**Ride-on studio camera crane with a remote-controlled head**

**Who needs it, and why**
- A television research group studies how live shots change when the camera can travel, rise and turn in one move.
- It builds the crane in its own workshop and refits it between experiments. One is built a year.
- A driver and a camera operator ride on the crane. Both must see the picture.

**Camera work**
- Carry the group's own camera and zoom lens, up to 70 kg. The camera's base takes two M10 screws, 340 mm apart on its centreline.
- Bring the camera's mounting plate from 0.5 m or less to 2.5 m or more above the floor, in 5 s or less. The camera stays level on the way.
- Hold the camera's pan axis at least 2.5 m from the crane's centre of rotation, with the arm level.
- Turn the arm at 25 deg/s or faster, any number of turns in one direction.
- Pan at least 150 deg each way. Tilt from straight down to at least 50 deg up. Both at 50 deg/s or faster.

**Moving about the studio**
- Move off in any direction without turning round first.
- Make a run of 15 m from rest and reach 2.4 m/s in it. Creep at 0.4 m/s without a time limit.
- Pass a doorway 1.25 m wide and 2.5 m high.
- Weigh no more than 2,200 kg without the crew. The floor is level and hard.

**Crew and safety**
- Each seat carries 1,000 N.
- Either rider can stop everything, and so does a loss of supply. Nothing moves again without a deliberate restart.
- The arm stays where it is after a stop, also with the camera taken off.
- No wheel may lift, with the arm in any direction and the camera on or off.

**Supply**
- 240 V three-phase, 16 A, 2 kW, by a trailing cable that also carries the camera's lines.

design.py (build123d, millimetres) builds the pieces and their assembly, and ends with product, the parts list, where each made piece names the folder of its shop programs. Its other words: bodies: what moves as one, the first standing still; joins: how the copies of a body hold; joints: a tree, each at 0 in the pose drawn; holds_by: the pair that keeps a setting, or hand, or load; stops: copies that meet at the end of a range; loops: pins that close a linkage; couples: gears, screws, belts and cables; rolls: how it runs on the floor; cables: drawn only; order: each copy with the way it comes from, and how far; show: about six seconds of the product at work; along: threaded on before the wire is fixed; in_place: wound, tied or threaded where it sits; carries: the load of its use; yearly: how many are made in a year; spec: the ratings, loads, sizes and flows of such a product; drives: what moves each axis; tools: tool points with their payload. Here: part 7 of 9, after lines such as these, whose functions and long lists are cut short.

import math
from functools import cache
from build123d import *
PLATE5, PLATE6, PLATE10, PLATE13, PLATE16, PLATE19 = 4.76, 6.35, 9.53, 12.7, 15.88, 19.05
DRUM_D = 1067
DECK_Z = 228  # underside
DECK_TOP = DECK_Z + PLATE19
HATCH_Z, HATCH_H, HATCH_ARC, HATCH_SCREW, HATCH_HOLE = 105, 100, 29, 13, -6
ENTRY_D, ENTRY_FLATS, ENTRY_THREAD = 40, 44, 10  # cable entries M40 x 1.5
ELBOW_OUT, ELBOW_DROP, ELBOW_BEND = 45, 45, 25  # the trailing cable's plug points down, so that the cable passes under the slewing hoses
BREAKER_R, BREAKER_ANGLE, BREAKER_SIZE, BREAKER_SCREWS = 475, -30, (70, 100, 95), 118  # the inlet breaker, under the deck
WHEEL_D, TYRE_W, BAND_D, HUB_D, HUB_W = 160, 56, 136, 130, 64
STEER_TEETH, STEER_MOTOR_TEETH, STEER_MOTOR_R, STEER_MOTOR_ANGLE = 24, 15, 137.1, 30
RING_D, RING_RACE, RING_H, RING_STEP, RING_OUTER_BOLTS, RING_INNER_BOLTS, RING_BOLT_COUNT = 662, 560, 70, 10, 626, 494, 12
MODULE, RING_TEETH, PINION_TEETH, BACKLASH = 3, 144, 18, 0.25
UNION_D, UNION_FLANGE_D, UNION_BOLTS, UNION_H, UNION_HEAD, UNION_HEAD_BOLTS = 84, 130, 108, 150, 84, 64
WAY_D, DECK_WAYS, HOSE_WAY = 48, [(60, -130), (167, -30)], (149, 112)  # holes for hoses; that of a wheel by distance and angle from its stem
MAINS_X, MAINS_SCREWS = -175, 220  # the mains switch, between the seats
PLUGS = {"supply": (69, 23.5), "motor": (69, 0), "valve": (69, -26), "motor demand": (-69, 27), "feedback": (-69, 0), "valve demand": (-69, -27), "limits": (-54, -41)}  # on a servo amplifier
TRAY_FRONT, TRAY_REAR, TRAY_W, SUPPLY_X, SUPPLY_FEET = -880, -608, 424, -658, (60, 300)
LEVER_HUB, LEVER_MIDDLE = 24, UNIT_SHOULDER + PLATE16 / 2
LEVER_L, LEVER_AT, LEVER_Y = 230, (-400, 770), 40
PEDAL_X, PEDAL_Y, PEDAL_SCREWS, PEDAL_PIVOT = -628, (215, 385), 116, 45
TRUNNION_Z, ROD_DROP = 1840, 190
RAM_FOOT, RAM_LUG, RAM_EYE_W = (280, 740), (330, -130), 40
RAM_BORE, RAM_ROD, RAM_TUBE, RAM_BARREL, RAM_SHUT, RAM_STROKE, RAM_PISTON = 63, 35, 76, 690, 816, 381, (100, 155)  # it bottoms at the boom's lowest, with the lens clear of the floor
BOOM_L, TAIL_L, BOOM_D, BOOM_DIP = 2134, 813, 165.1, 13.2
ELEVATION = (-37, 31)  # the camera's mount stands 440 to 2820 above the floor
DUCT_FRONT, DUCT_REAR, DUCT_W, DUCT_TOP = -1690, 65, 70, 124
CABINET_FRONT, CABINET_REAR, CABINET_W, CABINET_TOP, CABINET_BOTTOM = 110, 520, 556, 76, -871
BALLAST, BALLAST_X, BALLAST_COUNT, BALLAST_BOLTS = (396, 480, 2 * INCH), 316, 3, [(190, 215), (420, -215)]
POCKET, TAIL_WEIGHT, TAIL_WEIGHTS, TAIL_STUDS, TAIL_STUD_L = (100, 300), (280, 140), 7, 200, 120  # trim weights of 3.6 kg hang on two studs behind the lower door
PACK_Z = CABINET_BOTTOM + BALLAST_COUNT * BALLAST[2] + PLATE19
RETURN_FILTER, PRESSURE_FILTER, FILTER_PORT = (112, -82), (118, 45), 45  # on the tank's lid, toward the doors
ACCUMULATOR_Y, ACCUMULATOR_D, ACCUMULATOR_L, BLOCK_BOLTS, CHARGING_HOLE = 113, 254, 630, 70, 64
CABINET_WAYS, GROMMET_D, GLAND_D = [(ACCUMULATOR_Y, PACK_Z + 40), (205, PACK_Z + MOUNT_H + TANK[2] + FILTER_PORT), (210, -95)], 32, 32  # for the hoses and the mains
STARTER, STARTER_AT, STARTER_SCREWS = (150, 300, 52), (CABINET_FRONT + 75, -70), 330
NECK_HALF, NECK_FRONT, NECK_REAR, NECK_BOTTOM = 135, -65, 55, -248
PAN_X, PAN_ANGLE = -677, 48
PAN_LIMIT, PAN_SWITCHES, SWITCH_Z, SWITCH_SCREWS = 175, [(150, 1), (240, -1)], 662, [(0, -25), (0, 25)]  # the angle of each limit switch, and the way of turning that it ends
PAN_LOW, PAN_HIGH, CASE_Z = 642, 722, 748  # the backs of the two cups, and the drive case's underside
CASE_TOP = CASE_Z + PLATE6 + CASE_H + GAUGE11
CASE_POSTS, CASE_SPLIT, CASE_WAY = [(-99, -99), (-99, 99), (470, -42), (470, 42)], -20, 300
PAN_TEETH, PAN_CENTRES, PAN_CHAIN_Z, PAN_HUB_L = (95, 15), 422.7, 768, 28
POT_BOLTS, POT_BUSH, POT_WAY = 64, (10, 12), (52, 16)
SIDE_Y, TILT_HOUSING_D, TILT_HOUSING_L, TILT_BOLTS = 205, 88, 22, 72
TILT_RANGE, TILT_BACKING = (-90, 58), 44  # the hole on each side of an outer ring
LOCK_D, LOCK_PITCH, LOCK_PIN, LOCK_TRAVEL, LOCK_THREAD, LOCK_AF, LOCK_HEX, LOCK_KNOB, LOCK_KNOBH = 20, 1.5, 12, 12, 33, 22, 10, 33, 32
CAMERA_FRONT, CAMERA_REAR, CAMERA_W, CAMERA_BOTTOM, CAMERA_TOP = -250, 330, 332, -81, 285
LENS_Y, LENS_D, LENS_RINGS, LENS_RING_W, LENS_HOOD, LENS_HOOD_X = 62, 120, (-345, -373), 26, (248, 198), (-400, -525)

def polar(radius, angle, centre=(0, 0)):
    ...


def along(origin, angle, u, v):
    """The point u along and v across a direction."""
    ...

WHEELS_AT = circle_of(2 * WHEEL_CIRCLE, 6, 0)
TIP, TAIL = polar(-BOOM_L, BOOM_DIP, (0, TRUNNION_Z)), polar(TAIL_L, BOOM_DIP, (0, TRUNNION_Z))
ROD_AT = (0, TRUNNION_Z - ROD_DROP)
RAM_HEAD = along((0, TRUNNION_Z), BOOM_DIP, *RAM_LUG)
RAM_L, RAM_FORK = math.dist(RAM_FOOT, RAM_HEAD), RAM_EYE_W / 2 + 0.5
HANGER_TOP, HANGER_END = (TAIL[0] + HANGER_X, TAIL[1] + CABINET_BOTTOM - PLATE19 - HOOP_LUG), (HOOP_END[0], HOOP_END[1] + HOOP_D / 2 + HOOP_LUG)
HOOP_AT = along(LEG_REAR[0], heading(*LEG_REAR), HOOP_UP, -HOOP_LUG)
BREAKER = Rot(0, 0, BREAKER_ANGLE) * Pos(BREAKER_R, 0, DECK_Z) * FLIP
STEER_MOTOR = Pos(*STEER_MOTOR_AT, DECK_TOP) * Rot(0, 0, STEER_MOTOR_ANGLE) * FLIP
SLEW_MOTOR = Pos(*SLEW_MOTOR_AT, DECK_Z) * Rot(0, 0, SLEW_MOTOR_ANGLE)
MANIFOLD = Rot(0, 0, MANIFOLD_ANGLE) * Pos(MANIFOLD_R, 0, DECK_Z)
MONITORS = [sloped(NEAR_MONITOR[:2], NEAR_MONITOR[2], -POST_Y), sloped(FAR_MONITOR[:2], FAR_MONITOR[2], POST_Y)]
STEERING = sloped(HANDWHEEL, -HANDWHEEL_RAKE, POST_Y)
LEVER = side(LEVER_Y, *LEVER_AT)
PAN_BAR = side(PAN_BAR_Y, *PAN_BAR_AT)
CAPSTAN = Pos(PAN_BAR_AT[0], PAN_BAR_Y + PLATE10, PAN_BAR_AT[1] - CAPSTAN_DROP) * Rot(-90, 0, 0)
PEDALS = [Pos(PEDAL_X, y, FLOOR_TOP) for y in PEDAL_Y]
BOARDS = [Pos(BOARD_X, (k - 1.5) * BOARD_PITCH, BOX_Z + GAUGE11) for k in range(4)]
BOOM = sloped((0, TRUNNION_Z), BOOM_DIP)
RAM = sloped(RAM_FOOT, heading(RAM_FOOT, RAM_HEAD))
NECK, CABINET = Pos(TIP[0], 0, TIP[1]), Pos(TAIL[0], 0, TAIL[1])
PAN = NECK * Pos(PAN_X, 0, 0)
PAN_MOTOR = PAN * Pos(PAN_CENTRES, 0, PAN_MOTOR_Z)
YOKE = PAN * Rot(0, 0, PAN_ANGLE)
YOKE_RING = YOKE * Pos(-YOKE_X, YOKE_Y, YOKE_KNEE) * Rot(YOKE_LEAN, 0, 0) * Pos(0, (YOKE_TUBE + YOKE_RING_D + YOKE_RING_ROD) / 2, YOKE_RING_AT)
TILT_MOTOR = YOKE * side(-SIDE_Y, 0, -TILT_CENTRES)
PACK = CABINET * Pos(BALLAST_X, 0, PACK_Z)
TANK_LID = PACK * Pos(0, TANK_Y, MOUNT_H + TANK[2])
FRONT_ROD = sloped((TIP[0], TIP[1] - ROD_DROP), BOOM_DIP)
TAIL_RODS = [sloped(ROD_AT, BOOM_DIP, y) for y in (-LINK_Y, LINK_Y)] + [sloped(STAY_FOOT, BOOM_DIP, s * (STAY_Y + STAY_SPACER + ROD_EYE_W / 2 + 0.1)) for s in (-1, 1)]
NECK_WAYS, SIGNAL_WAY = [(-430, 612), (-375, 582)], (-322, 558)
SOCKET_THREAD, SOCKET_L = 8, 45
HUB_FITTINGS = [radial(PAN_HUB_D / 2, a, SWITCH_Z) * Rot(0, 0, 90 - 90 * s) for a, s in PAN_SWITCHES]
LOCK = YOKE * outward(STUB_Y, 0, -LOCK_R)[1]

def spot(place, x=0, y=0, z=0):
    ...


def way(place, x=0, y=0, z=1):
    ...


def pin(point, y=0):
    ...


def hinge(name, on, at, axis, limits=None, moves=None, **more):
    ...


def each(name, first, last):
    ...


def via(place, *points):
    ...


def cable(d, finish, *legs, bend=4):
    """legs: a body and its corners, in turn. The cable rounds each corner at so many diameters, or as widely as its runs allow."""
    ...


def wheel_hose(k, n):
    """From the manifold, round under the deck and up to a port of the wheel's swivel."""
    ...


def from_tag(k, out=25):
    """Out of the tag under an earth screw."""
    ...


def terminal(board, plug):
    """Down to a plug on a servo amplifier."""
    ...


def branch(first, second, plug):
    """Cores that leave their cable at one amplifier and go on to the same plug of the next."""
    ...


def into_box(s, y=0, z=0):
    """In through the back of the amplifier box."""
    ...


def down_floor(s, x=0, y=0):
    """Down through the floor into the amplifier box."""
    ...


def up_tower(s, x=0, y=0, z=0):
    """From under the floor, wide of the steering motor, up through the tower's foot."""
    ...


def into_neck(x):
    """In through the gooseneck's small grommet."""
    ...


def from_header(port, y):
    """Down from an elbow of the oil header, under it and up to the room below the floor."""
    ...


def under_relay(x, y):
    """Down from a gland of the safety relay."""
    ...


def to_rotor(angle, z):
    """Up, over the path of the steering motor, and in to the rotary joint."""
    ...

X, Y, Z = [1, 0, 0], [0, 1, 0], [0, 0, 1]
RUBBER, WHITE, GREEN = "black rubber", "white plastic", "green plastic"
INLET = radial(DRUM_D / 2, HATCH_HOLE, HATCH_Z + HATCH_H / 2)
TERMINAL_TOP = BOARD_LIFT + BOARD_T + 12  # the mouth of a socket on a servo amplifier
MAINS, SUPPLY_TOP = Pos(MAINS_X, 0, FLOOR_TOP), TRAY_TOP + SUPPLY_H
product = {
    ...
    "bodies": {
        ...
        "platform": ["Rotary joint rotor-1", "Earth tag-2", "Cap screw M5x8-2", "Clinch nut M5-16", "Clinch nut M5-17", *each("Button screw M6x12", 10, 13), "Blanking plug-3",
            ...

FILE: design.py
            *each("Servo amplifier", 1, 4), *each("Heat sink", 1, 4), *each("Pan screw M3x6", 1, 28), "Power supply-1", *each("Cap screw M4x8", 1, 4), "Box door-1",
            "Door rail-1", *each("Demand unit", 1, 4), *each("Cap screw M5x12", 1, 16), "Zoom box-1", *each("Cap screw M6x16", 1, 8), "Stop button-1", "Stop button-2",
            "Zoom bracket-1", *each("Cap screw M6x20", 1, 4), "Start button-1", "Drive controller-1", "Safety relay-1", "Button screw M6x10-5", "Button screw M6x10-6", "Case grommet-1",
            *each("Cap screw M5x20", 1, 8), "Pedal base-1", "Pedal base-2", "Monitor-1", "Monitor-2", "Near hood-1", "Near hood side-1", "Visor-1", "Far hood-1",
            "Far hood side-1", "Script holder-1", "Ram pin-1", *each("Pin cap", 1, 6), *each("Button screw M10x25", 1, 6), *each("Tower sleeve", 1, 4), "Rod shaft-1",
            "Pivot bearing cone-1", "Pivot bearing cone-2", "Trunnion spacer-1", "Elevation pot hub-1", "Shim-1", "Shim-2", "Trunnion shaft-1", "Stay pin-1", "Stay pin-2",
            "Large washer M12-1", "Large washer M12-2", "Hex bolt M12x60-1", "Hex bolt M12x60-2", "Hoop pin-1", "Hoop pin-2"],
        "handwheel": ["Demand shaft-1", "Heading pointer-1", "Handwheel spokes-1", "Handwheel rim-1", "Large washer M8-1", "Button screw M8x20-1"],
        "boom lever": ["Demand shaft-2", "Large washer M8-2", "Button screw M8x20-2", "Control lever-1", "Slew knob body-1"],
        "slew knob": ["Slew knob-1"],
        "pan bar": ["Demand shaft-3", "Large washer M8-3", "Button screw M8x20-3", "Control lever-2", "Pan bar grip-1"],
        "capstan": ["Demand shaft-4", "Large washer M8-4", "Button screw M8x20-4", "Focus capstan-1"],
        "brake pedal": ["Pedal treadle-1"],
        "travel pedal": ["Pedal treadle-2"],
        "ram barrel": ["Ram barrel-1"],
        "ram rod": ["Ram rod-1"],
        "levelling rod": ["Levelling rod-1", "Right-hand bung-1", "Right-hand nut-1", "Right-hand rod end-1", "Left-hand bung-1", "Left-hand nut-1", "Left-hand rod end-1"],
        "near link": ["Right-hand bung-2", "Right-hand nut-2", "Right-hand rod end-2", "Left-hand bung-2", "Left-hand nut-2", "Left-hand rod end-2", "Tail rod-1"],

        "far link": ["Right-hand bung-3", "Right-hand nut-3", "Right-hand rod end-3", "Left-hand bung-3", "Left-hand nut-3", "Left-hand rod end-3", "Tail rod-2"],
        "boom": ["Earth tag-3", "Cap screw M5x8-3", "Ram pin-2", "Pin cap-7", "Pin cap-8", "Button screw M10x25-7", "Button screw M10x25-8", "Boom tube-1", "Boom saddle-1",
            "Boom saddle-2", "Trunnion plate-1", "Trunnion plate-2", "Ram lug-1", "Ram lug-2", "Cable duct-1", "Boom end-1", "Boom end-2", "Tip fork-1", "Tip fork-2",
            "Tail fork-1", "Tail fork-2", "Boom hub-1", "Boom hub-2", "Boom nose-1", "Trunnion housing-1", "Trunnion housing-2", *each("Cap screw M8x45", 1, 8),
            *each("Pivot bearing cup", 1, 6), *each("Pivot seal", 1, 5), "Elevation pot-1", "Cap screw M4x10-1", "Cap screw M4x10-2"],
        "gooseneck": ["Earth tag-5", "Cap screw M5x8-5", *each("Clinch nut M5", 18, 20), *each("Button screw M5x10", 24, 29), "Cap screw M4x8-5", "Cap screw M4x8-6",
            "Pivot bearing cone-3", "Pivot bearing cone-4", "End spacer-1", "End spacer-2", "Shim-3", "Shim-4", "Hex bolt M10x25-5", "Hex bolt M10x25-6", "End shaft-2",
            "Near neck cheek-1", "Rod pad-1", "Rod pad-2", "Neck arch-1", "Neck rear-1", "Lower nose plate-1", "Far neck cheek-1", "Nose bulkhead-1", "Upper nose plate-1",
            "Neck back-1", "Pan motor bracket-1", "Neck socket-1", "Neck socket-2", "Neck grommet-1", "Tip cap-1", "Tip cap-2", *each("Cap screw M8x16", 1, 6), "Neck sleeve-1",
            "Neck sleeve-2", "Neck shaft-1", "Set screw M8x25-1", "Set screw M8x25-2", "Pan hub-1", "Pan bearing cup-1", "Pan bearing cup-2", "Pan seal-1", "Limit switch-1",
            "Limit switch-2", *each("Cap screw M6x20", 5, 12), "Pan motor-1", "Standoff M5x30-1", "Standoff M5x30-2", "Fairing-1", "Pan case plate-1", "Pan case nose-1",
            "Case grommet-2", *each("Cap screw M6x55", 1, 6), "Pan chain-1", "Chain shoe-1", "Cap screw M6x25-1", *each("Standoff M5x45", 1, 4), "Pan case lid-1",
            "Pan case wall-1", "Pan case end-1", "Lid grommet-1", "Clinch nut M4-1", "Clinch nut M4-2", "Pan pot-1", "Pot cap-1", *each("Button screw M5x40", 1, 3)],
        "cabinet": ["Earth tag-4", "Cap screw M5x8-4", *each("Button screw M6x12", 14, 21), "Hoop lug-3", "Button screw M6x10-7", "Button screw M6x10-8",
            *each("Cap screw M8x20", 5, 10), *each("Pin cap", 9, 12), *each("Button screw M10x25", 9, 12), "Pivot bearing cone-5", "Pivot bearing cone-6", "End spacer-3",
            "End spacer-4", "Shim-5", "Shim-6", "Cabinet base-1", "Cabinet shell-1", "Cabinet post-1", "Cabinet post-2", "Cabinet lid-1", "Cabinet hanger-1",
            "Cabinet hanger-2", "Pivot lug-1", "Pivot lug-2", "Link lug-1", "Link lug-2", "Stay arm-1", "Stay arm-2", "Cabinet grommet-1", "Cabinet grommet-2", "Mains gland-1",
            "Gland nut-1", *each("Ballast plate", 1, BALLAST_COUNT), "Pack plate-1", *each("Rubber mount", 1, 4), "Oil tank-1", *each("Cap screw M8x12", 1, 4), "Pump motor-1",
            *each("Hex bolt M10x25", 1, 4), "Safety block-1", "Accumulator collar-1", "Accumulator-1", "Hex bolt M16x200-1", "Hex bolt M16x200-2", "Cabinet door-1",
            "Hanger post-1", "Hanger post-2", "Tail stud-1", "Tail stud-2", *each("Tail weight", 1, TAIL_WEIGHTS), "Nut M12-1", "Nut M12-2", "Lid plug-1", "Cap screw M12x25-1", "Cap screw M12x25-2",
            "Cabinet door-2", "Pump starter-1", "End shaft-1", "Link sleeve-1", "Lug sleeve-1", "Lug sleeve-2", "Link shaft-1", "Stay pin-3", "Stay pin-4",
            "Large washer M12-3", "Large washer M12-4", "Hex bolt M12x60-3", "Hex bolt M12x60-4", "Hoop pin-3"],
        "near stay": ["Right-hand bung-4", "Right-hand nut-4", "Right-hand rod end-4", "Left-hand bung-4", "Left-hand nut-4", "Left-hand rod end-4", "Tail rod-3"],
        "far stay": ["Right-hand bung-5", "Right-hand nut-5", "Right-hand rod end-5", "Left-hand bung-5", "Left-hand nut-5", "Left-hand rod end-5", "Tail rod-4"],
        "guard hoop": ["Hoop lug-4", "Guard hoop-1", "Hoop eye-1", "Hoop eye-2", "Hoop pin-4"],
        "hoop hanger": ["Hoop hanger-1"],
        "yoke": [*each("Cap screw M10x25", 5, 8), "Pan bearing cone-1", "Pan bearing cone-2", "Pan spindle-1", "Limit magnet-1", "Limit magnet-2", "Spindle key-1",
            "Pan sprocket-1", "Spindle nut-1", "Spindle nut-2", *each("Cap screw M6x25", 2, 9), "Pot coupling-1", "Pan pot shaft-1", "Yoke crown-1", "Yoke tube-1",
            "Yoke tube-2", "Yoke web-1", "Yoke web-2", "Yoke strap-1", "Yoke strap-2", *each("Cap screw M8x16", 7, 14), "Yoke ring-1", "Yoke plate-1", "Lock plate-1", *each("Yoke tube plug", 1, 4), "Tilt bearing inner-1", "Tilt bearing inner-2", "Tilt sprocket-1",
            "Tilt pot hub-1", "Stub shaft-1", "Stub shaft-2", "Stub key-1", "Stub key-2", "Large washer M10-3", "Large washer M10-4", "Cap screw M10x20-3", "Cap screw M10x20-4",
            "Tilt buffer-1", "Tilt buffer-2", "Buffer pin-1", "Buffer pin-2", "Large washer M12-5", "Large washer M12-6", "Buffer nut-1", "Buffer nut-2", "Lock body-1"],
        "lock pin": ["Lock plunger-1"],
        "pan motor": ["Cap screw M5x12-17", "Pan motor shaft-1", "Pan motor sprocket-1", "Large washer M5-1"],
        "cradle": [*each("Button screw M5x10", 30, 33), "Cap screw M4x10-3", "Cap screw M4x10-4", *each("Large washer M5", 2, 5), "Drive side-1", "Cradle beam-1",
            "Trim beam-1", "Cradle bar-1", "Cradle bar-2", "Idle side-1", "Stop post-1", "Slide rail-1", "Slide rail-2", "Camera slide-1", "Rivet nut-1", "Rivet nut-2", "Tilt housing-1",
            "Tilt housing-2", "Tilt bearing outer-1", "Tilt bearing outer-2", *each("Cap screw M6x30", 1, 8), "Tilt motor-1", *each("Hex bolt M5x20", 1, 4), "Tilt chain-1",
            *each("Standoff M5x40", 1, 4), "Tilt pot-1", "Tilt cap lid-1", "Tilt cap wall-1", "Tilt cap wall-2", "Tilt case lid-1", "Tilt case wall-1", "Tilt case wall-2",
            "Camera-1", "Zoom lens-1", "Lens glass-1", "Lens hood-1", "Hex bolt M10x35-1", "Hex bolt M10x35-2", "Trim weight-1", "Cap screw M8x70-1", "Cap screw M8x70-2"],
        "tilt motor": ["Cap screw M5x12-18", "Large washer M5-6", "Tilt motor shaft-1", "Tilt motor sprocket-1"],
        "zoom ring": ["Lens ring-1"],
        "focus ring": ["Lens ring-2"],
    },
    # Welds are MIG fillets in steel and TIG in aluminium; the script holder is spot welded.
    # Every screw that has no lock nut is fitted with thread locker. A rivet nut is upset behind its wall
    "joins": [
        ["Lower swivel cup-1", "Swivel housing-1", "press"], ["Lower swivel cup-2", "Swivel housing-2", "press"], ["Lower swivel cup-3", "Swivel housing-3", "press"],
        ["Lower swivel cup-4", "Swivel housing-4", "press"], ["Lower swivel cup-5", "Swivel housing-5", "press"], ["Lower swivel cup-6", "Swivel housing-6", "press"],
        ["Lower swivel cone-1", "Stem-1", "press"], ["Lower swivel cone-2", "Stem-2", "press"], ["Lower swivel cone-3", "Stem-3", "press"],
        ["Lower swivel cone-4", "Stem-4", "press"], ["Lower swivel cone-5", "Stem-5", "press"], ["Lower swivel cone-6", "Stem-6", "press"],
        ["Swivel seal-1", "Swivel housing-1", "press"], ["Swivel seal-2", "Swivel housing-2", "press"], ["Swivel seal-3", "Swivel housing-3", "press"],
        ["Swivel seal-4", "Swivel housing-4", "press"], ["Swivel seal-5", "Swivel housing-5", "press"], ["Swivel seal-6", "Swivel housing-6", "press"],
        ["Upper swivel cup-1", "Swivel housing-1", "press"], ["Upper swivel cup-2", "Swivel housing-2", "press"], ["Upper swivel cup-3", "Swivel housing-3", "press"],
        ["Upper swivel cup-4", "Swivel housing-4", "press"], ["Upper swivel cup-5", "Swivel housing-5", "press"], ["Upper swivel cup-6", "Swivel housing-6", "press"],
        ["Upper swivel cone-1", "Stem-1", "press"], ["Upper swivel cone-2", "Stem-2", "press"], ["Upper swivel cone-3", "Stem-3", "press"],
        ["Upper swivel cone-4", "Stem-4", "press"], ["Upper swivel cone-5", "Stem-5", "press"], ["Upper swivel cone-6", "Stem-6", "press"],
        ["Fork leg-1", "Fork crown-1", "weld"], ["Fork leg-2", "Fork crown-1", "weld"], ["Fork leg-3", "Fork crown-2", "weld"], ["Fork leg-4", "Fork crown-2", "weld"],
        ["Fork leg-5", "Fork crown-3", "weld"], ["Fork leg-6", "Fork crown-3", "weld"], ["Fork leg-7", "Fork crown-4", "weld"], ["Fork leg-8", "Fork crown-4", "weld"],
        ["Fork leg-9", "Fork crown-5", "weld"], ["Fork leg-10", "Fork crown-5", "weld"], ["Fork leg-11", "Fork crown-6", "weld"], ["Fork leg-12", "Fork crown-6", "weld"],
        ["Dust cap-1", "Swivel housing-1", "press"], ["Dust cap-2", "Swivel housing-2", "press"], ["Dust cap-3", "Swivel housing-3", "press"],
        ["Dust cap-4", "Swivel housing-4", "press"], ["Dust cap-5", "Swivel housing-5", "press"], ["Dust cap-6", "Swivel housing-6", "press"],
        ["Tyre band-1", "Motor hub-1", "press"], ["Tyre band-2", "Motor hub-2", "press"], ["Tyre band-3", "Motor hub-3", "press"], ["Tyre band-4", "Brake hub-1", "press"],
        ["Tyre band-5", "Brake hub-2", "press"], ["Tyre band-6", "Brake hub-3", "press"],
        *[[f"Clinch nut M5-{7 + k}", f"Skirt-{1 + k // 3}", "press"] for k in range(9)],
        ["Clinch nut M5-1", "Skirt-1", "press"], ["Clinch nut M5-2", "Skirt-1", "press"], ["Clinch nut M5-3", "Skirt-2", "press"],
        ["Clinch nut M5-4", "Skirt-2", "press"], ["Clinch nut M5-5", "Skirt-3", "press"], ["Clinch nut M5-6", "Skirt-3", "press"], ["Side beam-1", "Turntable plate-1", "weld"],
        ["Side beam-2", "Turntable plate-1", "weld"], ["Rear beam-1", "Turntable plate-1", "weld"], ["Rear beam-1", "Side beam-1", "weld"],
        ["Rear beam-1", "Side beam-2", "weld"], ["Beam cap-1", "Side beam-1", "weld"], ["Beam cap-2", "Side beam-2", "weld"], ["Beam cap-3", "Side beam-1", "weld"],
        ["Beam cap-4", "Side beam-2", "weld"], ["Near rail-1", "Side beam-1", "weld"], ["Far rail-1", "Side beam-2", "weld"], ["Rail cap-1", "Near rail-1", "weld"],
        ["Rail cap-2", "Far rail-1", "weld"], ["Rail cap-3", "Near rail-1", "weld"], ["Rail cap-4", "Far rail-1", "weld"], ["Front member-1", "Near rail-1", "weld"],
        ["Front member-1", "Far rail-1", "weld"], ["Seat member-1", "Near rail-1", "weld"], ["Seat member-1", "Far rail-1", "weld"], ["Tower bearer-1", "Near rail-1", "weld"],
        ["Tower bearer-1", "Far rail-1", "weld"], ["Tower bearer-2", "Near rail-1", "weld"], ["Tower bearer-2", "Far rail-1", "weld"], ["Nose arm-1", "Front member-1", "weld"],
        ["Nose arm-2", "Front member-1", "weld"], ["Nose tube-1", "Nose arm-1", "weld"], ["Nose tube-1", "Nose arm-2", "weld"], ["Console post-1", "Nose tube-1", "weld"],
        ["Console post-2", "Nose tube-1", "weld"], ["Amplifier box-1", "Front member-1", "weld"], ["Amplifier box-1", "Nose tube-1", "weld"],
        ["Door post-1", "Nose tube-1", "weld"], ["Door post-1", "Amplifier box-1", "weld"], ["Door post-2", "Nose tube-1", "weld"], ["Door post-2", "Amplifier box-1", "weld"],
        ["Box back-1", "Amplifier box-1", "weld"], ["Nose plate-1", "Nose arm-1", "weld"], ["Nose plate-1", "Nose arm-2", "weld"], ["Nose plate-1", "Nose tube-1", "weld"],
        ["Foot frame-1", "Nose plate-1", "weld"], ["Foot frame-2", "Nose plate-1", "weld"], ["Foot bar-1", "Foot frame-1", "weld"], ["Foot bar-1", "Foot frame-2", "weld"],
        ["Foot bar-2", "Foot frame-1", "weld"], ["Foot bar-2", "Foot frame-2", "weld"], ["Guard stay-1", "Front member-1", "weld"], ["Guard stay-2", "Front member-1", "weld"],
        ["Guard rail-1", "Guard stay-1", "weld"], ["Guard rail-1", "Guard stay-2", "weld"], ["Cable ring-1", "Guard stay-1", "weld"],
        ["Header bracket-1", "Near rail-1", "weld"], ["Console shelf-1", "Console post-1", "weld"], ["Console strut-1", "Front member-1", "weld"],
        ["Console strut-1", "Console shelf-1", "weld"], ["Monitor bracket-1", "Console shelf-1", "weld"], ["Monitor bracket-2", "Console shelf-1", "weld"],
        ["Driver bracket-1", "Console post-2", "weld"], ["Driver bracket-2", "Console post-2", "weld"], ["Monitor tray-1", "Monitor bracket-1", "weld"],
        ["Monitor tray-1", "Monitor bracket-2", "weld"], ["Monitor tray-2", "Driver bracket-1", "weld"], ["Monitor tray-2", "Driver bracket-2", "weld"],
        ["Steering pad-1", "Driver bracket-1", "weld"], ["Steering pad-1", "Driver bracket-2", "weld"], ["Pan bar stand-1", "Console shelf-1", "weld"],
        ["Zoom bracket-1", "Pan bar stand-1", "weld"],
        ["Ram foot-1", "Tower foot-1", "weld"], ["Ram foot-2", "Tower foot-1", "weld"], ["Tower cheek-1", "Tower foot-1", "weld"], ["Tower cheek-2", "Tower foot-1", "weld"],
        ["Leg front-1", "Tower foot-1", "weld"], ["Leg front-1", "Tower cheek-1", "weld"], ["Leg front-2", "Tower foot-1", "weld"], ["Leg front-2", "Tower cheek-2", "weld"],
        ["Leg back-1", "Tower foot-1", "weld"], ["Leg back-1", "Tower cheek-1", "weld"], ["Leg back-2", "Tower foot-1", "weld"], ["Leg back-2", "Tower cheek-2", "weld"],
        ["Tower ladder-1", "Tower cheek-1", "weld"], ["Tower ladder-2", "Tower cheek-2", "weld"], ["Tower hood-1", "Tower cheek-1", "weld"],
        ["Tower hood-2", "Tower cheek-2", "weld"], ["Lower skin-1", "Tower foot-1", "weld"], ["Lower skin-1", "Leg front-1", "weld"], ["Lower skin-1", "Leg back-1", "weld"],
        ["Lower skin-2", "Tower foot-1", "weld"], ["Lower skin-2", "Leg front-2", "weld"], ["Lower skin-2", "Leg back-2", "weld"], ["Upper skin-1", "Tower ladder-1", "weld"],
        ["Upper skin-1", "Tower hood-1", "weld"], ["Upper skin-1", "Lower skin-1", "weld"], ["Upper skin-2", "Tower ladder-2", "weld"],
        ["Upper skin-2", "Tower hood-2", "weld"], ["Upper skin-2", "Lower skin-2", "weld"], ["Stay bracket-1", "Leg back-1", "weld"], ["Stay bracket-2", "Leg back-2", "weld"],
        ["Hoop lug-1", "Leg back-1", "weld"], ["Hoop lug-2", "Leg back-2", "weld"], ["Seat box-1", "Floor-1", "weld"], ["Seat box-2", "Floor-1", "weld"],
        ["Seat box side-1", "Floor-1", "weld"], ["Seat box side-1", "Seat box-1", "weld"], ["Seat box side-2", "Floor-1", "weld"], ["Seat box side-2", "Seat box-1", "weld"],
        ["Seat box side-3", "Floor-1", "weld"], ["Seat box side-3", "Seat box-2", "weld"], ["Seat box side-4", "Floor-1", "weld"], ["Seat box side-4", "Seat box-2", "weld"],
        ["Lever stand-1", "Floor-1", "weld"], ["Clinch nut M5-16", "Seat box side-1", "press"], ["Clinch nut M5-17", "Seat box side-4", "press"],
        ["Board standoff-1", "Amplifier tray-1", "press"], ["Board standoff-2", "Amplifier tray-1", "press"], ["Board standoff-3", "Amplifier tray-1", "press"],
        ["Board standoff-4", "Amplifier tray-1", "press"], ["Board standoff-5", "Amplifier tray-1", "press"], ["Board standoff-6", "Amplifier tray-1", "press"],
        ["Board standoff-7", "Amplifier tray-1", "press"], ["Board standoff-8", "Amplifier tray-1", "press"], ["Board standoff-9", "Amplifier tray-1", "press"],
        ["Board standoff-10", "Amplifier tray-1", "press"], ["Board standoff-11", "Amplifier tray-1", "press"], ["Board standoff-12", "Amplifier tray-1", "press"],
        ["Board standoff-13", "Amplifier tray-1", "press"], ["Board standoff-14", "Amplifier tray-1", "press"], ["Board standoff-15", "Amplifier tray-1", "press"],
        ["Board standoff-16", "Amplifier tray-1", "press"], ["Handwheel rim-1", "Handwheel spokes-1", "weld"], ["Near hood side-1", "Near hood-1", "weld"],
        ["Visor-1", "Near hood-1", "weld"], ["Visor-1", "Near hood side-1", "weld"], ["Far hood side-1", "Far hood-1", "weld"], ["Script holder-1", "Far hood side-1", "weld"],
        ["Right-hand bung-1", "Levelling rod-1", "weld"], ["Left-hand bung-1", "Levelling rod-1", "weld"], ["Right-hand bung-2", "Tail rod-1", "weld"],
        ["Right-hand bung-3", "Tail rod-2", "weld"], ["Left-hand bung-2", "Tail rod-1", "weld"], ["Left-hand bung-3", "Tail rod-2", "weld"],
        ["Boom saddle-1", "Boom tube-1", "weld"], ["Boom saddle-2", "Boom tube-1", "weld"], ["Trunnion plate-1", "Boom saddle-1", "weld"],
        ["Trunnion plate-1", "Boom saddle-2", "weld"], ["Trunnion plate-2", "Boom saddle-1", "weld"], ["Trunnion plate-2", "Boom saddle-2", "weld"],
        ["Ram lug-1", "Boom tube-1", "weld"], ["Ram lug-2", "Boom tube-1", "weld"], ["Cable duct-1", "Boom tube-1", "weld"], ["Boom end-1", "Boom tube-1", "weld"],
        ["Boom end-2", "Boom tube-1", "weld"], ["Tip fork-1", "Boom end-1", "weld"], ["Tip fork-2", "Boom end-1", "weld"], ["Tail fork-1", "Boom end-2", "weld"],
        ["Tail fork-2", "Boom end-2", "weld"], ["Boom hub-1", "Tip fork-1", "weld"], ["Boom hub-1", "Tip fork-2", "weld"], ["Boom hub-2", "Tail fork-1", "weld"],
        ["Boom hub-2", "Tail fork-2", "weld"], ["Boom nose-1", "Tip fork-1", "weld"], ["Boom nose-1", "Tip fork-2", "weld"],
        ["Pivot bearing cup-1", "Trunnion housing-1", "press"], ["Pivot bearing cup-2", "Trunnion housing-2", "press"], ["Pivot bearing cup-3", "Boom hub-1", "press"],
        ["Pivot bearing cup-4", "Boom hub-1", "press"], ["Pivot bearing cup-5", "Boom hub-2", "press"], ["Pivot bearing cup-6", "Boom hub-2", "press"],
        ["Pivot seal-1", "Trunnion housing-1", "press"], ["Pivot seal-2", "Boom hub-1", "press"], ["Pivot seal-3", "Boom hub-1", "press"],
        ["Pivot seal-4", "Boom hub-2", "press"], ["Pivot seal-5", "Boom hub-2", "press"], ["Cabinet shell-1", "Cabinet base-1", "weld"],
        ["Cabinet post-1", "Cabinet base-1", "weld"], ["Cabinet post-1", "Cabinet shell-1", "weld"], ["Cabinet post-2", "Cabinet base-1", "weld"],
        *[[post, other, "weld"] for post in each("Hanger post", 1, 2) for other in ("Cabinet base-1", "Cabinet shell-1", "Cabinet lid-1")],
        ["Cabinet post-2", "Cabinet shell-1", "weld"], ["Cabinet lid-1", "Cabinet shell-1", "weld"], ["Cabinet hanger-1", "Cabinet shell-1", "weld"],
        ["Cabinet hanger-2", "Cabinet shell-1", "weld"], ["Pivot lug-1", "Cabinet hanger-1", "weld"], ["Pivot lug-2", "Cabinet hanger-1", "weld"],
        ["Link lug-1", "Cabinet hanger-2", "weld"], ["Link lug-2", "Cabinet hanger-2", "weld"], ["Stay arm-1", "Cabinet base-1", "weld"],
        ["Stay arm-2", "Cabinet base-1", "weld"], ["Hoop lug-3", "Cabinet base-1", "weld"], ["Right-hand bung-4", "Tail rod-3", "weld"],
        ["Right-hand bung-5", "Tail rod-4", "weld"], ["Left-hand bung-4", "Tail rod-3", "weld"], ["Left-hand bung-5", "Tail rod-4", "weld"],
        ["Hoop eye-1", "Guard hoop-1", "weld"], ["Hoop eye-2", "Guard hoop-1", "weld"], ["Hoop lug-4", "Guard hoop-1", "weld"], ["Rod pad-1", "Near neck cheek-1", "weld"],
        ["Neck arch-1", "Near neck cheek-1", "weld"], ["Neck rear-1", "Near neck cheek-1", "weld"], ["Lower nose plate-1", "Near neck cheek-1", "weld"],
        ["Far neck cheek-1", "Neck arch-1", "weld"], ["Far neck cheek-1", "Neck rear-1", "weld"], ["Far neck cheek-1", "Lower nose plate-1", "weld"],
        ["Rod pad-2", "Far neck cheek-1", "weld"], ["Nose bulkhead-1", "Near neck cheek-1", "weld"], ["Nose bulkhead-1", "Lower nose plate-1", "weld"],
        ["Nose bulkhead-1", "Far neck cheek-1", "weld"], ["Upper nose plate-1", "Near neck cheek-1", "weld"], ["Upper nose plate-1", "Far neck cheek-1", "weld"],
        ["Neck back-1", "Near neck cheek-1", "weld"], ["Neck back-1", "Far neck cheek-1", "weld"], ["Pan motor bracket-1", "Neck back-1", "weld"],
        ["Pan bearing cup-1", "Pan hub-1", "press"], ["Pan bearing cup-2", "Pan hub-1", "press"], ["Pan bearing cone-1", "Pan spindle-1", "press"],
        ["Pan bearing cone-2", "Pan spindle-1", "press"], ["Pan seal-1", "Pan hub-1", "press"], ["Limit magnet-1", "Pan spindle-1", "glue"],
        ["Limit magnet-2", "Pan spindle-1", "glue"], ["Pot coupling-1", "Pan spindle-1", "press"], ["Pan case wall-1", "Pan case lid-1", "weld"],
        ["Pan case end-1", "Pan case lid-1", "weld"], ["Pan case end-1", "Pan case wall-1", "weld"], ["Clinch nut M4-1", "Pan case lid-1", "press"],
        ["Clinch nut M4-2", "Pan case lid-1", "press"], ["Clinch nut M5-18", "Pan case lid-1", "press"], ["Clinch nut M5-19", "Pan case lid-1", "press"],
        ["Clinch nut M5-20", "Pan case lid-1", "press"], ["Pan pot shaft-1", "Pot coupling-1", "press"], ["Yoke tube-1", "Yoke crown-1", "weld"],
        ["Yoke tube-2", "Yoke crown-1", "weld"], ["Yoke ring-1", "Yoke tube-1", "weld"], ["Yoke plate-1", "Yoke tube-1", "weld"], ["Yoke plate-1", "Yoke tube-2", "weld"],
        *[[web, tube, "weld"] for web in each("Yoke web", 1, 2) for tube in each("Yoke tube", 1, 2)],
        ["Lock plate-1", "Yoke tube-1", "weld"], ["Lock plate-1", "Yoke tube-2", "weld"], ["Yoke tube plug-1", "Yoke tube-1", "press"],
        ["Yoke tube plug-2", "Yoke tube-1", "press"], ["Yoke tube plug-3", "Yoke tube-2", "press"], ["Yoke tube plug-4", "Yoke tube-2", "press"],
        ["Cradle beam-1", "Drive side-1", "weld"], ["Trim beam-1", "Drive side-1", "weld"], ["Cradle bar-1", "Drive side-1", "weld"], ["Cradle bar-2", "Drive side-1", "weld"],
        ["Idle side-1", "Cradle beam-1", "weld"], ["Idle side-1", "Trim beam-1", "weld"], ["Idle side-1", "Cradle bar-1", "weld"], ["Idle side-1", "Cradle bar-2", "weld"],
        ["Slide rail-1", "Cradle beam-1", "weld"], ["Slide rail-1", "Trim beam-1", "weld"], ["Slide rail-2", "Cradle beam-1", "weld"], ["Slide rail-2", "Trim beam-1", "weld"],
        ["Camera slide-1", "Slide rail-1", "weld"], ["Camera slide-1", "Slide rail-2", "weld"], ["Rivet nut-1", "Trim beam-1", "crimp"],
        ["Rivet nut-2", "Trim beam-1", "crimp"], ["Tilt bearing outer-1", "Tilt housing-1", "press"], ["Tilt bearing outer-2", "Tilt housing-2", "press"],
        ["Tilt cap wall-1", "Tilt cap lid-1", "weld"], ["Tilt cap wall-2", "Tilt cap lid-1", "weld"], ["Tilt case wall-1", "Tilt case lid-1", "weld"],
        ["Tilt case wall-2", "Tilt case lid-1", "weld"], ["Ring dowel-1", "Deck-1", "press"], ["Ring dowel-2", "Deck-1", "press"], ["Stop post-1", "Idle side-1", "weld"],
    ],
    "joints": [
        *[hinge("steer" + f" {k + 1}" * (k > 0), "chassis", [*at, DECK_Z], Z, moves=f"fork {k + 1}") for k, at in enumerate(WHEELS_AT)],
        *[hinge(f"wheel {k + 1}", f"fork {k + 1}", [*at, WHEEL_D / 2], Y) for k, at in enumerate(WHEELS_AT)],
        hinge("steering motor", "chassis", spot(STEER_MOTOR), Z),
        hinge("slew", "chassis", [0, 0, DECK_TOP + RING_H / 2], Z, moves="platform"),
        hinge("slew motor", "chassis", spot(SLEW_MOTOR), Z),
        hinge("elevation", "platform", [0, 0, TRUNNION_Z], Y, [limit + BOOM_DIP for limit in ELEVATION], "boom"),
        hinge("ram barrel", "platform", pin(RAM_FOOT), Y),
        {"name": "ram", "type": "slide", "on": "ram barrel", "moves": "ram rod", "at": spot(RAM, RAM_BARREL), "axis": way(RAM, 1, 0, 0), "range": [RAM_SHUT - RAM_L, RAM_SHUT + RAM_STROKE - RAM_L]},
        hinge("levelling", "boom", pin(TIP), Y, moves="gooseneck"),
        hinge("levelling rod", "platform", pin(ROD_AT), Y),
        hinge("cabinet", "boom", pin(TAIL), Y),
        *[hinge(name, "platform", spot(place), Y) for name, place in zip(("near link", "far link", "near stay", "far stay"), TAIL_RODS)],
        hinge("guard hoop", "platform", pin(HOOP_AT), Y),
        hinge("hoop hanger", "cabinet", pin(HANGER_TOP), Y),
        hinge("pan", "gooseneck", spot(PAN, z=PAN_HIGH), Z, [-PAN_LIMIT - PAN_ANGLE, PAN_LIMIT - PAN_ANGLE], "yoke"),
        hinge("pan motor", "gooseneck", spot(PAN_MOTOR), Z),
        hinge("tilt", "yoke", spot(YOKE), way(YOKE, 0, 1, 0), list(TILT_RANGE), "cradle"),
        {"name": "tilt lock", "type": "slide", "on": "yoke", "moves": "lock pin", "at": spot(LOCK), "axis": way(LOCK), "range": [-LOCK_TRAVEL, 0], "holds_by": ["Lock body-1", "Lock plunger-1"]},
        hinge("tilt motor", "cradle", spot(TILT_MOTOR), way(YOKE, 0, 1, 0)),
        *[hinge(name, "cradle", spot(YOKE, x, LENS_Y), way(YOKE, 1, 0, 0), [-90, 90], name + " ring") for name, x in zip(("zoom", "focus"), LENS_RINGS)],
        hinge("handwheel", "platform", spot(STEERING), way(STEERING), holds_by=["Demand unit-1", "Demand shaft-1"]),
        hinge("boom lever", "platform", spot(LEVER), Y, [-25, 25], holds_by=["Demand unit-2", "Demand shaft-2"]),
        hinge("slew knob", "boom lever", spot(LEVER, 0, LEVER_L, LEVER_MIDDLE), Z, [-45, 45], holds_by="hand"),
        hinge("pan bar", "platform", spot(PAN_BAR), Y, [-30, 15], holds_by=["Demand unit-3", "Demand shaft-3"]),
        hinge("capstan", "platform", spot(CAPSTAN), Y, [-170, 170], holds_by=["Demand unit-4", "Demand shaft-4"]),
        hinge("brake pedal", "platform", spot(PEDALS[0], z=PEDAL_PIVOT), Y, [-15, 0], holds_by="hand"),
        hinge("travel pedal", "platform", spot(PEDALS[1], z=PEDAL_PIVOT), Y, [-15, 15], holds_by="hand"),
    ],
    "stops": [{"joint": "tilt", "at": limit, "between": ["Stop post-1", buffer]} for limit, buffer in zip(TILT_RANGE, each("Tilt buffer", 1, 2))],
    "loops": [
        {"between": ["ram rod", "boom"], "at": pin(RAM_HEAD), "axis": Y},
        {"between": ["levelling rod", "gooseneck"], "at": spot(FRONT_ROD), "axis": Y},
        *[{"between": [name, "cabinet"], "at": spot(place, TAIL_L), "axis": Y} for name, place in zip(("near link", "far link", "near stay", "far stay"), TAIL_RODS)],
        {"between": ["hoop hanger", "guard hoop"], "at": pin(HANGER_END), "axis": Y},
    ],
    "couples": [
        *[{"follows": f"steer {k}", "drive": "steer", "between": [f"Wheel sprocket-{k}", "Wheel sprocket-1"], "belt": "Steering chain-1"} for k in range(2, 7)],
        # The motor's sprocket lies outside the chain's loop and so turns the other way
        {"follows": "steering motor", "drive": "steer", "between": ["Steering sprocket-1", "Wheel sprocket-1"], "belt": "Steering chain-1", "crossed": True},
        {"follows": "slew motor", "drive": "slew", "ratio": RING_TEETH / PINION_TEETH, "between": ["Slew pinion-1", "Slewing ring inner-1"]},
        {"follows": "pan motor", "drive": "pan", "between": ["Pan motor sprocket-1", "Pan sprocket-1"], "belt": "Pan chain-1"},
        {"follows": "tilt motor", "drive": "tilt", "between": ["Tilt motor sprocket-1", "Tilt sprocket-1"], "belt": "Tilt chain-1"},
    ],
    # Oil drives are rated at 55 bar and peak at 76 bar; the ram's torque is that of its pull at its shortest lever. The ram's brake is its load-holding valve.
    # Pan and tilt are rated at 4.5 A, and peak at their bridges' limit of 5.5 A.
    "drives": [
        *[{"joint": f"wheel {2 * k - 1}", "by": [f"Motor axle-{k}", f"Motor hub-{k}"], "rated": 31, "peak": 43, "speed": 1930} for k in (1, 2, 3)],
        {"joint": "steer", "by": ["Oil motor-1", "Oil motor shaft-1"], "rated": 298, "peak": 411, "speed": 90, "brake": True},
        {"joint": "slew", "by": ["Slew motor-1", "Slew motor shaft-1"], "rated": 950, "peak": 1310, "speed": 30, "brake": True},
        {"joint": "elevation", "by": ["Ram barrel-1", "Ram rod-1"], "rated": 2200, "peak": 3100, "speed": 15, "brake": True},
        {"joint": "pan", "by": ["Pan motor-1", "Pan motor shaft-1"], "rated": 70, "peak": 90, "speed": 60, "brake": True},
        {"joint": "tilt", "by": ["Tilt motor-1", "Tilt motor shaft-1"], "rated": 60, "peak": 75, "speed": 60, "brake": True},
        *[{"joint": name, "by": ["Zoom lens-1", f"Lens ring-{k}"], "rated": 0.5, "peak": 1, "speed": 36} for k, name in ((1, "zoom"), (2, "focus"))],
    ],
    "rolls": {"along": X, "wheels": [[f"wheel {k}", f"Tyre-{n}"] for n, k in enumerate((1, 3, 5, 2, 4, 6), 1)]},
    "carries": [{"on": [seat], "newtons": 1000} for seat in each("Seat cushion", 1, 2)],
    "tools": [{"on": "Camera slide-1", "at": spot(YOKE), "payload_kg": 70}],
    # Supply: 240 V three-phase, 16 A, by the trailing cable -> inlet breaker (lockable, 30 mA trip, ahead of all wiring on board) -> slip ring -> mains switch (key, fuses).
    #   240 V, 3 x 10 A: mains switch -> arched cable -> pump starter (contactor, overload, pressure switch) -> pump motor, 1.1 kW.
    #   240 V, 4 A: mains switch -> power supply and, from its terminals, both monitors, 60 W each; mains switch -> camera cable -> camera.
    #   24 V, 20 A: power supply -> safety relay and drive controller. The relay's contacts -> four servo amplifiers, each with a motor bridge of 5.5 A,
    #     a valve driver of 0.1 A and a brake output of 0.5 A; -> the brake valve; -> arched cable -> contactor coil and the accumulator's isolating valve.
    #     A third core of each amplifier's supply lead comes from ahead of the contacts and feeds its potentiometers, fused at 250 mA.
    #   Video: camera -> camera cable -> coaxial ways of the rotary joint -> trailing cable -> the camera's control unit, in the apparatus room, and back the same way to both monitors.
    #   Earth: socket -> deck; mains switch -> platform -> boom -> gooseneck; starter -> cabinet. Each has a screw of its own, on bare metal.
    #   Oil, 55 to 76 bar: pump -> pressure filter -> check valve -> accumulator -> header -> ram, and -> rotary joint -> manifold -> wheel, steering and slew motors and wheel brakes; -> return filter -> tank.
    #     The pump gives 7.1 l/min, for which its motor gives 7.1 of 7.4 N m. It refills the accumulator between shots; down to 55 bar that gives 4 l in a quick move and 6 l in a slow one.
    #     Full travel takes 38.6 l/min, so it lasts about 20 m; 0.5 m/s can be held without end. The priority valve serves steering and brakes first.
    #     When a servo valve shuts on a moving crane, cross-line relief valves hold slew and travel to 76 bar.
    # Amplifier 1: tilt motor, brake, tachogenerator and pot (servo cable, then yoke cable), from the pan bar; ram valve and elevation pot, from the boom lever.
    # Amplifier 2: pan motor, brake, tachogenerator and limit switches (servo cable), from the pan bar grip; slew valve and tachogenerator, from the drive controller. Both set a speed: it only feeds the pan pot.
    # Amplifier 3: zoom servo (camera cable, then lens cable), from the zoom box; steering valve, from the drive controller.
    # Amplifier 4: focus servo (likewise), from the capstan; travel valve, from the drive controller. The chassis valves are reached through the slip ring.
    # The drive controller reads the handwheel, both pedals, the slew pot in the rotary joint and the steering motor's pot. It turns the wheels to handwheel angle + slew angle,
    #   but leaves them still while the crane stands, and sets them before it moves off. It holds travel ramp and steering together below 0.075 g.
    #   It reads the slew knob too, and passes its demand on through an S-shaped ramp of 1.6 s, so that a knob that springs back doesn't set the yoke ringing.
    #   A cable from the plugs of amplifiers 1 and 2 brings it the wipers of boom lever, elevation pot, pan bar, tilt pot, pan bar grip and pan pot.
    #   While the wheel brakes act the freewheel valve joins the wheel motors' lines, so that the crane stops at no more than 0.075 g, from its brakes and the tyres' rolling.
    # Both stop buttons lie in the two channels of the safety relay. Either one, or a loss of mains, opens its contacts at once:
    #   the pump stops, the oil is shut off, the ram's load-holding valve closes and all spring brakes fall, those of the slew and steering motors once these stand. Releasing the button starts nothing.
    #   The relay closes again only on the start button, and only while the controller finds the pedals up and every lever where its axis stands.
    #   The controller's contact lies in a stop channel, and opens too if the tilt pot's wiper reads open or the tilt nears a buffer faster than its brake can stop it.
    # Hoses are thermoplastic, type 100R7, which bends to 3.5 diameters: 20 mm (DN12) for the main lines, 14 mm (DN8) for pump and ram, 10 and 11 mm (DN5) in the chassis.
    # A cable with several cores is drawn to one plug or unit, and its branches end on it
    "cables": [
        # The trailing cable, and the chassis inside
        cable(24, RUBBER, "chassis", [spot(INLET, 0, -ELBOW_DROP, ELBOW_OUT), (*polar(DRUM_D / 2 + ELBOW_OUT, HATCH_HOLE), 12), (860, -40, 12), (1130, 190, 12), (1420, 245, 12), (1590, 80, 12), (1950, -158, 12)], bend=15),
        cable(12, RUBBER, "chassis", [*via(INLET, (-6, 0, -ENTRY_THREAD), (-6, 0, -47)), *via(BREAKER, (15, -95, 72), (15, -BREAKER_SIZE[1] / 2, 72))]),
        cable(12, RUBBER, "chassis", [*via(BREAKER, (0, 20, BREAKER_SIZE[2]), (0, 20, 160)), (0, 0, 68), (0, 0, DECK_TOP)]),
        cable(8, RUBBER, "chassis", [*via(INLET, (0, -10, -ENTRY_THREAD), (0, -10, -38)), (470, -140, 90), (380, -185, 55), (11, 0, 55), (11, 0, DECK_TOP)]),
        *[cable(20, RUBBER, "chassis", [(*polar(UNION_D / 2, a), z), (*polar(142, a), z), (*polar(142, a), 135), *via(MANIFOLD, (-105, y, -45), (-45, y, -45))], bend=3.6) for a, z, y in ((-69.4, 325, 36), (-61, 350, -36))],
        cable(8, RUBBER, "chassis", [(*polar(UNION_D / 2, -65), 375), (*polar(157, -65), 375), (*polar(157, -65), 100), *via(MANIFOLD, (-150, 22, -128), (-80, 20, -100), (-30, 20, -100))]),
        *[cable(d, RUBBER, "chassis", [*via(STEER_MOTOR, (x, 54, z), (x, 110, z)), (*along(DECK_WAYS[1], STEER_MOTOR_ANGLE, x, 0), 125), (170, 170, 125), *via(MANIFOLD, (2 * x, -150, -40), (2 * x, -80, -40))])
          for d, x, z in ((10, -12, -90), (10, 12, -90), (5, 0, -110))],
        *[cable(d, RUBBER, "chassis", [*via(SLEW_MOTOR, (x, 54, z), (x, 110, z)), (-230 - x, -215, 110), (-245 - x, -40, 100), *via(MANIFOLD, (2 * x, 150, -40), (2 * x, 80, -40))])
          for d, x, z in ((10, -12, -90), (10, 12, -90), (5, 0, -110))],
        *[wheel_hose(k, n) for k in range(6) for n in range(2)],
        # Oil: from the pump's filter to the accumulator and the header, on to the rotary joint and the ram, and back to the return filter
        cable(14, RUBBER, "cabinet", [*via(TANK_LID * Pos(*PRESSURE_FILTER, FILTER_PORT), (22, 0, 0), (72, 0, 0)), *via(PACK, (190, ACCUMULATOR_Y, 200), (150, ACCUMULATOR_Y, 40), (26, ACCUMULATOR_Y, 40))]),
        cable(20, RUBBER, "cabinet", [spot(PACK, -26, ACCUMULATOR_Y, 40), *via(CABINET, (20, *CABINET_WAYS[0]), (20, 175, -330), (-10, 180, -40))], "boom", via(BOOM, (600, 125, 20), (200, 125, 20)),
              "platform", [(300, 135, 1500), (235, 135, 1100), *up_tower(1, 15, 15)[::-1], (-280, 200, 378), *from_header(0, -375)[::-1]]),
        cable(20, RUBBER, "platform", [*from_header(1, -400), (-320, -190, 378), (-190, -110, 440), (*polar(UNION_HEAD / 2, 210), 440)]),
        cable(14, RUBBER, "platform", [*from_header(2, -425), (-480, -425, 378), *up_tower(-1, 18, -12)], "ram barrel", via(RAM, (150, -110, 50), (150, -32, 50))),
        cable(14, RUBBER, "ram barrel", via(RAM, (200, -32, 80), (200, -120, 80)), "platform", [*up_tower(-1, -18, -12)[::-1], (-70, -280, 378), (-60, -170, 440), (*polar(UNION_HEAD / 2, 255), 440)]),
        cable(20, RUBBER, "platform", [(*polar(UNION_HEAD / 2, 110), 440), (-65, 175, 440), (-90, 310, 378), *up_tower(1, -10, 20), (210, 140, 1100), (280, 145, 1500)], "boom", via(BOOM, (180, 135, -5), (600, 135, -5)),
              "cabinet", [*via(CABINET, (-35, 210, -60), (0, *CABINET_WAYS[1]), (177, *CABINET_WAYS[1])), *via(TANK_LID * Pos(*RETURN_FILTER, FILTER_PORT), (-251, 0, 0), (-25, 0, 0))], bend=3.5),
        # Mains
        cable(14, RUBBER, "platform", [(-UNION_HEAD / 2, 0, 440), (MAINS_X + 50, 0, 440), spot(MAINS, 50)]),
        cable(18, RUBBER, "platform", [*via(MAINS, (-20, 15), (-20, 15, -66)), (-190, 170, 400), (-100, 250, 378), *up_tower(1, 5, -18), (150, 110, 1150), (-110, 130, 1350), (-175, 200, 1700), (-150, 200, 1980), (-10, 200, 2115), (190, 200, 2150)],
              "boom", [(400, 200, 2085), (560, 200, 1950)], "cabinet", via(CABINET, (-60, *CABINET_WAYS[2]), (CABINET_FRONT - 31, *CABINET_WAYS[2]), (120, *CABINET_WAYS[2]), (178, *CABINET_WAYS[2]), (175, 100, -60), (*STARTER_AT, -50), (*STARTER_AT, CABINET_TOP + PLATE6)), bend=16),
        cable(12, RUBBER, "cabinet", [*via(CABINET, (202, -78, CABINET_TOP + PLATE6), (202, -78, -10)), *via(TANK_LID, (74, 74, 350), (74, 74, 195))]),
        cable(6, RUBBER, "cabinet", via(CABINET, (168, -66, CABINET_TOP + PLATE6), (168, -66, 20), (150, 120, 30), (185, 240, -20), (185, 240, PACK_Z + 160), (200, 255, PACK_Z + 42), (BALLAST_X, 255, PACK_Z + 42), (BALLAST_X, ACCUMULATOR_Y + 100, PACK_Z + 42))),
        cable(10, RUBBER, "platform", [*via(MAINS, (-55, 0), (-55, 0, -70)), (-290, 120, 378), (-420, 150, 378), *into_box(1, 0, 12), (SUPPLY_X - 25, 80, 355), (SUPPLY_X - 25, 60, SUPPLY_TOP)]),
        # 24 V: to the safety relay, and from its contacts to the amplifiers and, by the mains switch's terminals, to the arched cable.
        cable(8, RUBBER, "platform", [(SUPPLY_X, -60, SUPPLY_TOP), (SUPPLY_X, -60, 345), (SUPPLY_X - 30, -130, 350), *into_box(-1, 18, -2)[:1], (-450, -110, 378), *under_relay(-16, -12)[::-1]]),
        *[cable(5, WHITE, "platform", [*under_relay(8 * k - 12, 8), (-450, s * 140, 385), *into_box(s, 7 * k - 10, 22), *terminal(k, "supply")], bend=3.6) for k, s in enumerate((-1, -1, 1, 1))],
        cable(7, RUBBER, "platform", [*under_relay(16, -12), *via(MAINS, (-50, -22, -90), (-50, -22))]),
        # The chassis valves, through the slip ring.
        cable(10, RUBBER, "platform", [*to_rotor(160, 425)[::-1], (-420, 135, 378), *into_box(1, -15), *terminal(3, "valve")]),
        *[cable(5, RUBBER, "platform", [(-420, 135 - 4 * k, 378), *into_box(1, -15 - 4 * k, -4 * k), *terminal(k, "valve")]) for k in (1, 2)],
        # The pan amplifier's limit plug takes a branch of the servo cable; the other three have a link across theirs
        cable(4, RUBBER, "platform", via(BOARDS[1], (*PLUGS["motor"], TERMINAL_TOP + 5), (62, -10, 85), (*PLUGS["limits"], 85), (*PLUGS["limits"], TERMINAL_TOP))),

        *[cable(1, WHITE, "platform", via(BOARDS[k] * Pos(*PLUGS["limits"], TERMINAL_TOP), (-5, 0, 0), (-5, 0, 12), (5, 0, 12), (5, 0, 0)), bend=5) for k in (0, 2, 3)],
        # Earth
        cable(4, GREEN, "chassis", [*from_tag(0), (480, -60, 190), *via(INLET, (10, 8, -40), (10, 8, -ENTRY_THREAD))]),
        cable(4, GREEN, "platform", [*from_tag(1), (MAINS_X - 35, -22, 370), spot(MAINS, -35, -22)]),
        cable(4, GREEN, "platform", [*from_tag(1), (-215, 90, 375), (-100, 225, 395), *up_tower(1, -2, -2, 22), (170, 120, 1100), (215, 116, 1640)], "boom", from_tag(2, 90)[::-1]),
        cable(4, GREEN, "boom", [*from_tag(2, 35), *via(BOOM, (130, 105, 60), (125, 0, 116), (DUCT_REAR, 0, 116), (DUCT_FRONT, 0, 116), (-1790, 0, 150), (-1930, 0, 128))],
              "gooseneck", [*via(NECK, (130, 0, 150), (85, 100, 150)), *from_tag(4, 40)[::-1]]),
        cable(4, GREEN, "cabinet", [*from_tag(3, 15), *via(CABINET, (STARTER_AT[0] + 20, STARTER_AT[1] + 45, 45), (STARTER_AT[0] + 5, STARTER_AT[1] + 20, 45), (STARTER_AT[0] + 5, STARTER_AT[1] + 20, CABINET_TOP + PLATE6))]),
        # Servo cable and camera cable, along the boom to the gooseneck's sockets, with their branches for the tilt motor, the lens servos and the camera's mains
        cable(14, RUBBER, "platform", [*terminal(1, "motor")[::-1], *into_box(-1, 10, 10)[::-1], (-420, -120, 378), *up_tower(-1, -12, 18), (190, -125, 1100), (290, -135, 1560)],
              "boom", via(BOOM, (290, -130, 40), (210, -14, 112), (DUCT_REAR, -14, 102), (DUCT_FRONT, -14, 102), (-1790, -14, 135), (-1930, -14, 112)),
              "gooseneck", via(NECK, (100, -14, 125), (-5, -14, 150), (-20, -14, 330), (-150, 0, 470), (PAN_X + PAN_CENTRES + 28, 0, 540)), bend=6),
        cable(6, RUBBER, "platform", branch(1, 0, "motor")),
        cable(14, RUBBER, "gooseneck", via(NECK, (PAN_X + PAN_CENTRES - 25, 12, 537), (-330, 35, 560), *[(NECK_WAYS[1][0], y, NECK_WAYS[1][1]) for y in (55, NECK_HALF - SOCKET_THREAD)]), bend=7),
        cable(16, RUBBER, "platform", [(*polar(UNION_HEAD / 2, 135), 462), (*polar(220, 135), 462), (-120, 265, 378), *up_tower(1, -22, -4), (170, 135, 1100), (240, 135, 1560)],
              "boom", via(BOOM, (290, 135, 70), (220, 14, 114), (DUCT_REAR, 14, 102), (DUCT_FRONT, 14, 102), (-1790, 14, 115), (-1930, 14, 104)),
              "gooseneck", via(NECK, (100, 14, 122), (-15, 20, 140), (-35, 50, 330), (-200, 70, 490), (-330, 50, 570), *[(NECK_WAYS[0][0], y, NECK_WAYS[0][1]) for y in (50, NECK_HALF - SOCKET_THREAD)]), bend=7),
        *[cable(6, RUBBER, "platform", [(-20, 259, 378), (-400, 175, 378), *into_box(1, 10 * k - 17, -14), *terminal(k, "motor")]) for k in (2, 3)],
        cable(7, RUBBER, "platform", [*via(MAINS, (15, 22), (15, 22, -28)), (*polar(130, 135), 462)]),
        # The two loops that the pan twists unplug at the gooseneck
        cable(16, RUBBER, "gooseneck", [*via(NECK, *[(NECK_WAYS[0][0], y, NECK_WAYS[0][1]) for y in (NECK_HALF + SOCKET_L, 255)]), *via(PAN, (90, 210, 690), (-60, 150, 690))],
              "yoke", [spot(YOKE, -15, 205, 590), *via(YOKE_RING, (10, 0, 110), (10, 0, -110)), *via(YOKE, (-60, 345, 120), (-65, 345, -110), (0, 430, -210), (0, 370, -300))],
              "cradle", via(YOKE, (150, 260, -260), (450, 150, -150), (450, 100, -30), (CAMERA_REAR + 14, 100, -30)), bend=7),
        cable(14, RUBBER, "gooseneck", [*via(NECK, *[(NECK_WAYS[1][0], y, NECK_WAYS[1][1]) for y in (NECK_HALF + SOCKET_L, 285)]), *via(PAN, (180, 240, 785), (-200, 200, 795), (-195, 200, 700))],
              "yoke", [spot(YOKE, -20, 225, 590), *via(YOKE_RING, (-10, 0, 110), (-10, 0, -110)), *via(YOKE, (-130, 345, 35), (-130, 400, -200), (-130, 340, -345))],
              "cradle", via(YOKE, (-150, 200, -375), (-150, 80, -410), (-140, 10, -277), (-62, 10, -277)), bend=7),
        cable(5, RUBBER, "cradle", via(YOKE, (-31, SIDE_Y + 22, 0), (-70, SIDE_Y + 22, 0), (-70, SIDE_Y + 30, -280), (-15, SIDE_Y + 25, -292), (-15, 157, -292))),
        cable(9, RUBBER, "cradle", via(YOKE, (CAMERA_FRONT, 5, 150), (-290, 5, 150), (-290, -95, 140), (-285, -70, 44))),
        cable(4, RUBBER, "gooseneck", [*via(PAN, (20, 0, CASE_TOP + 15), (POT_WAY[0], 0, CASE_TOP + 15), (POT_WAY[0], 0, 786), (CASE_WAY, 0, 786), (CASE_WAY, 0, 735), (CASE_WAY, 155, 735)), *into_neck(-2), spot(PAN_MOTOR, -24, 14, -165)], bend=3.8),
        cable(4, RUBBER, "gooseneck", [*via(PAN * HUB_FITTINGS[1], (42, 0, 16), (62, 0, 18)), spot(PAN, *polar(122, 195), 662), *via(PAN * HUB_FITTINGS[0], (62, 0, 18), (42, 0, 16))]),
        cable(4, RUBBER, "gooseneck", [*via(PAN * HUB_FITTINGS[0], (-16, 0, 16), (-70, 0, 22)), *via(PAN, (60, 155, 662), (290, 150, 655)), *into_neck(2), spot(PAN_MOTOR, -18, 21, -165)]),
        # The elevation pot, and the ram's valve
        cable(5, RUBBER, "boom", via(BOOM, (38, 154, 0), (110, 154, -10)), "platform", [(190, 155, 1560), (160, 150, 1100), *up_tower(1, 22, -5, 15)[::-1], (-270, 180, 393), (-330, -100, 385), (-430, -140, 370), *into_box(-1, -5, -15), *terminal(0, "feedback")]),
        cable(5, RUBBER, "ram barrel", via(RAM, (120, 0, 80), (60, 0, 80)), "platform", [*up_tower(-1, 10, 20, -15)[::-1], (-420, -165, 370), *into_box(-1, -15), *terminal(0, "valve")]),
        # The consoles' leads hang loose: video and mains to each monitor, and the cameraman's demands
        cable(6, WHITE, "platform", [*via(MONITORS[0], (-4, 25, 55), (-70, 25, 55)), (-1310, -300, 1080), (-1186, -320, 1055), (-1010, -390, 1030), (-1060, -430, 960), (-1125, -430, 900), (-1090, -430, 720), (-960, -395, 620), (-832, -390, 550), (-790, -335, 380),
                                     (-700, -300, 340), (-550, -260, 340), (-430, -225, 378), *to_rotor(230, 462)], bend=14),
        cable(8, RUBBER, "platform", [*via(MONITORS[0], (-4, 65, 55), (-55, 65, 55)), (-1260, -255, 1050), (-930, -255, 1010), (-930, -160, 1000), (-900, -150, 700), *down_floor(-1, -15, -15), (SUPPLY_X, -100, 330), (SUPPLY_X, -100, SUPPLY_TOP)], bend=10),
        cable(6, WHITE, "platform", [*via(MONITORS[1], (-4, 25, 55), (-70, 25, 55)), (-1080, 330, 690), (-925, 320, 720), (-925, 315, 460), (-940, 335, 284), (-1020, 270, 170), (-1030, 40, 50), (-1015, -280, 35), (-1020, -360, 110),
                                     (-1010, -355, 400), (-990, -330, 500), (-930, -230, 660), *down_floor(-1, -18, 8), *into_box(-1, 0, -20)[::-1], (-430, -150, 378), *to_rotor(195, 462)], bend=20),
        cable(16, RUBBER, "platform", [*via(MONITORS[1], (-4, 65, 55), (-60, 65, 55)), (-1060, 430, 680), (-930, 440, 630), (-925, 300, 490), (-930, 400, 380), (-930, 390, 260), (-930, 240, 175), (-930, -60, 175), (-930, -330, 350),
                                       (-890, -400, 400), (-740, -330, 230), (-540, -290, 280), (-520, -150, 356), (SUPPLY_X - 20, -140, 356), (SUPPLY_X - 20, -125, SUPPLY_TOP)], bend=8),
        cable(7, WHITE, "platform", [*via(PAN_BAR, (-29, 0, 25), (-80, 0, 25)), (-914, -450, 985), (-1045, -450, 975), (-1150, -450, 920), (-1110, -450, 730), (-850, -460, 545), (-830, -455, 400), (-800, -345, 350), (-700, -315, 325), (-540, -270, 330),
                                     *into_box(-1, 15, -10), *terminal(0, "motor demand")], bend=14),
        cable(4, WHITE, "platform", branch(0, 1, "motor demand")),
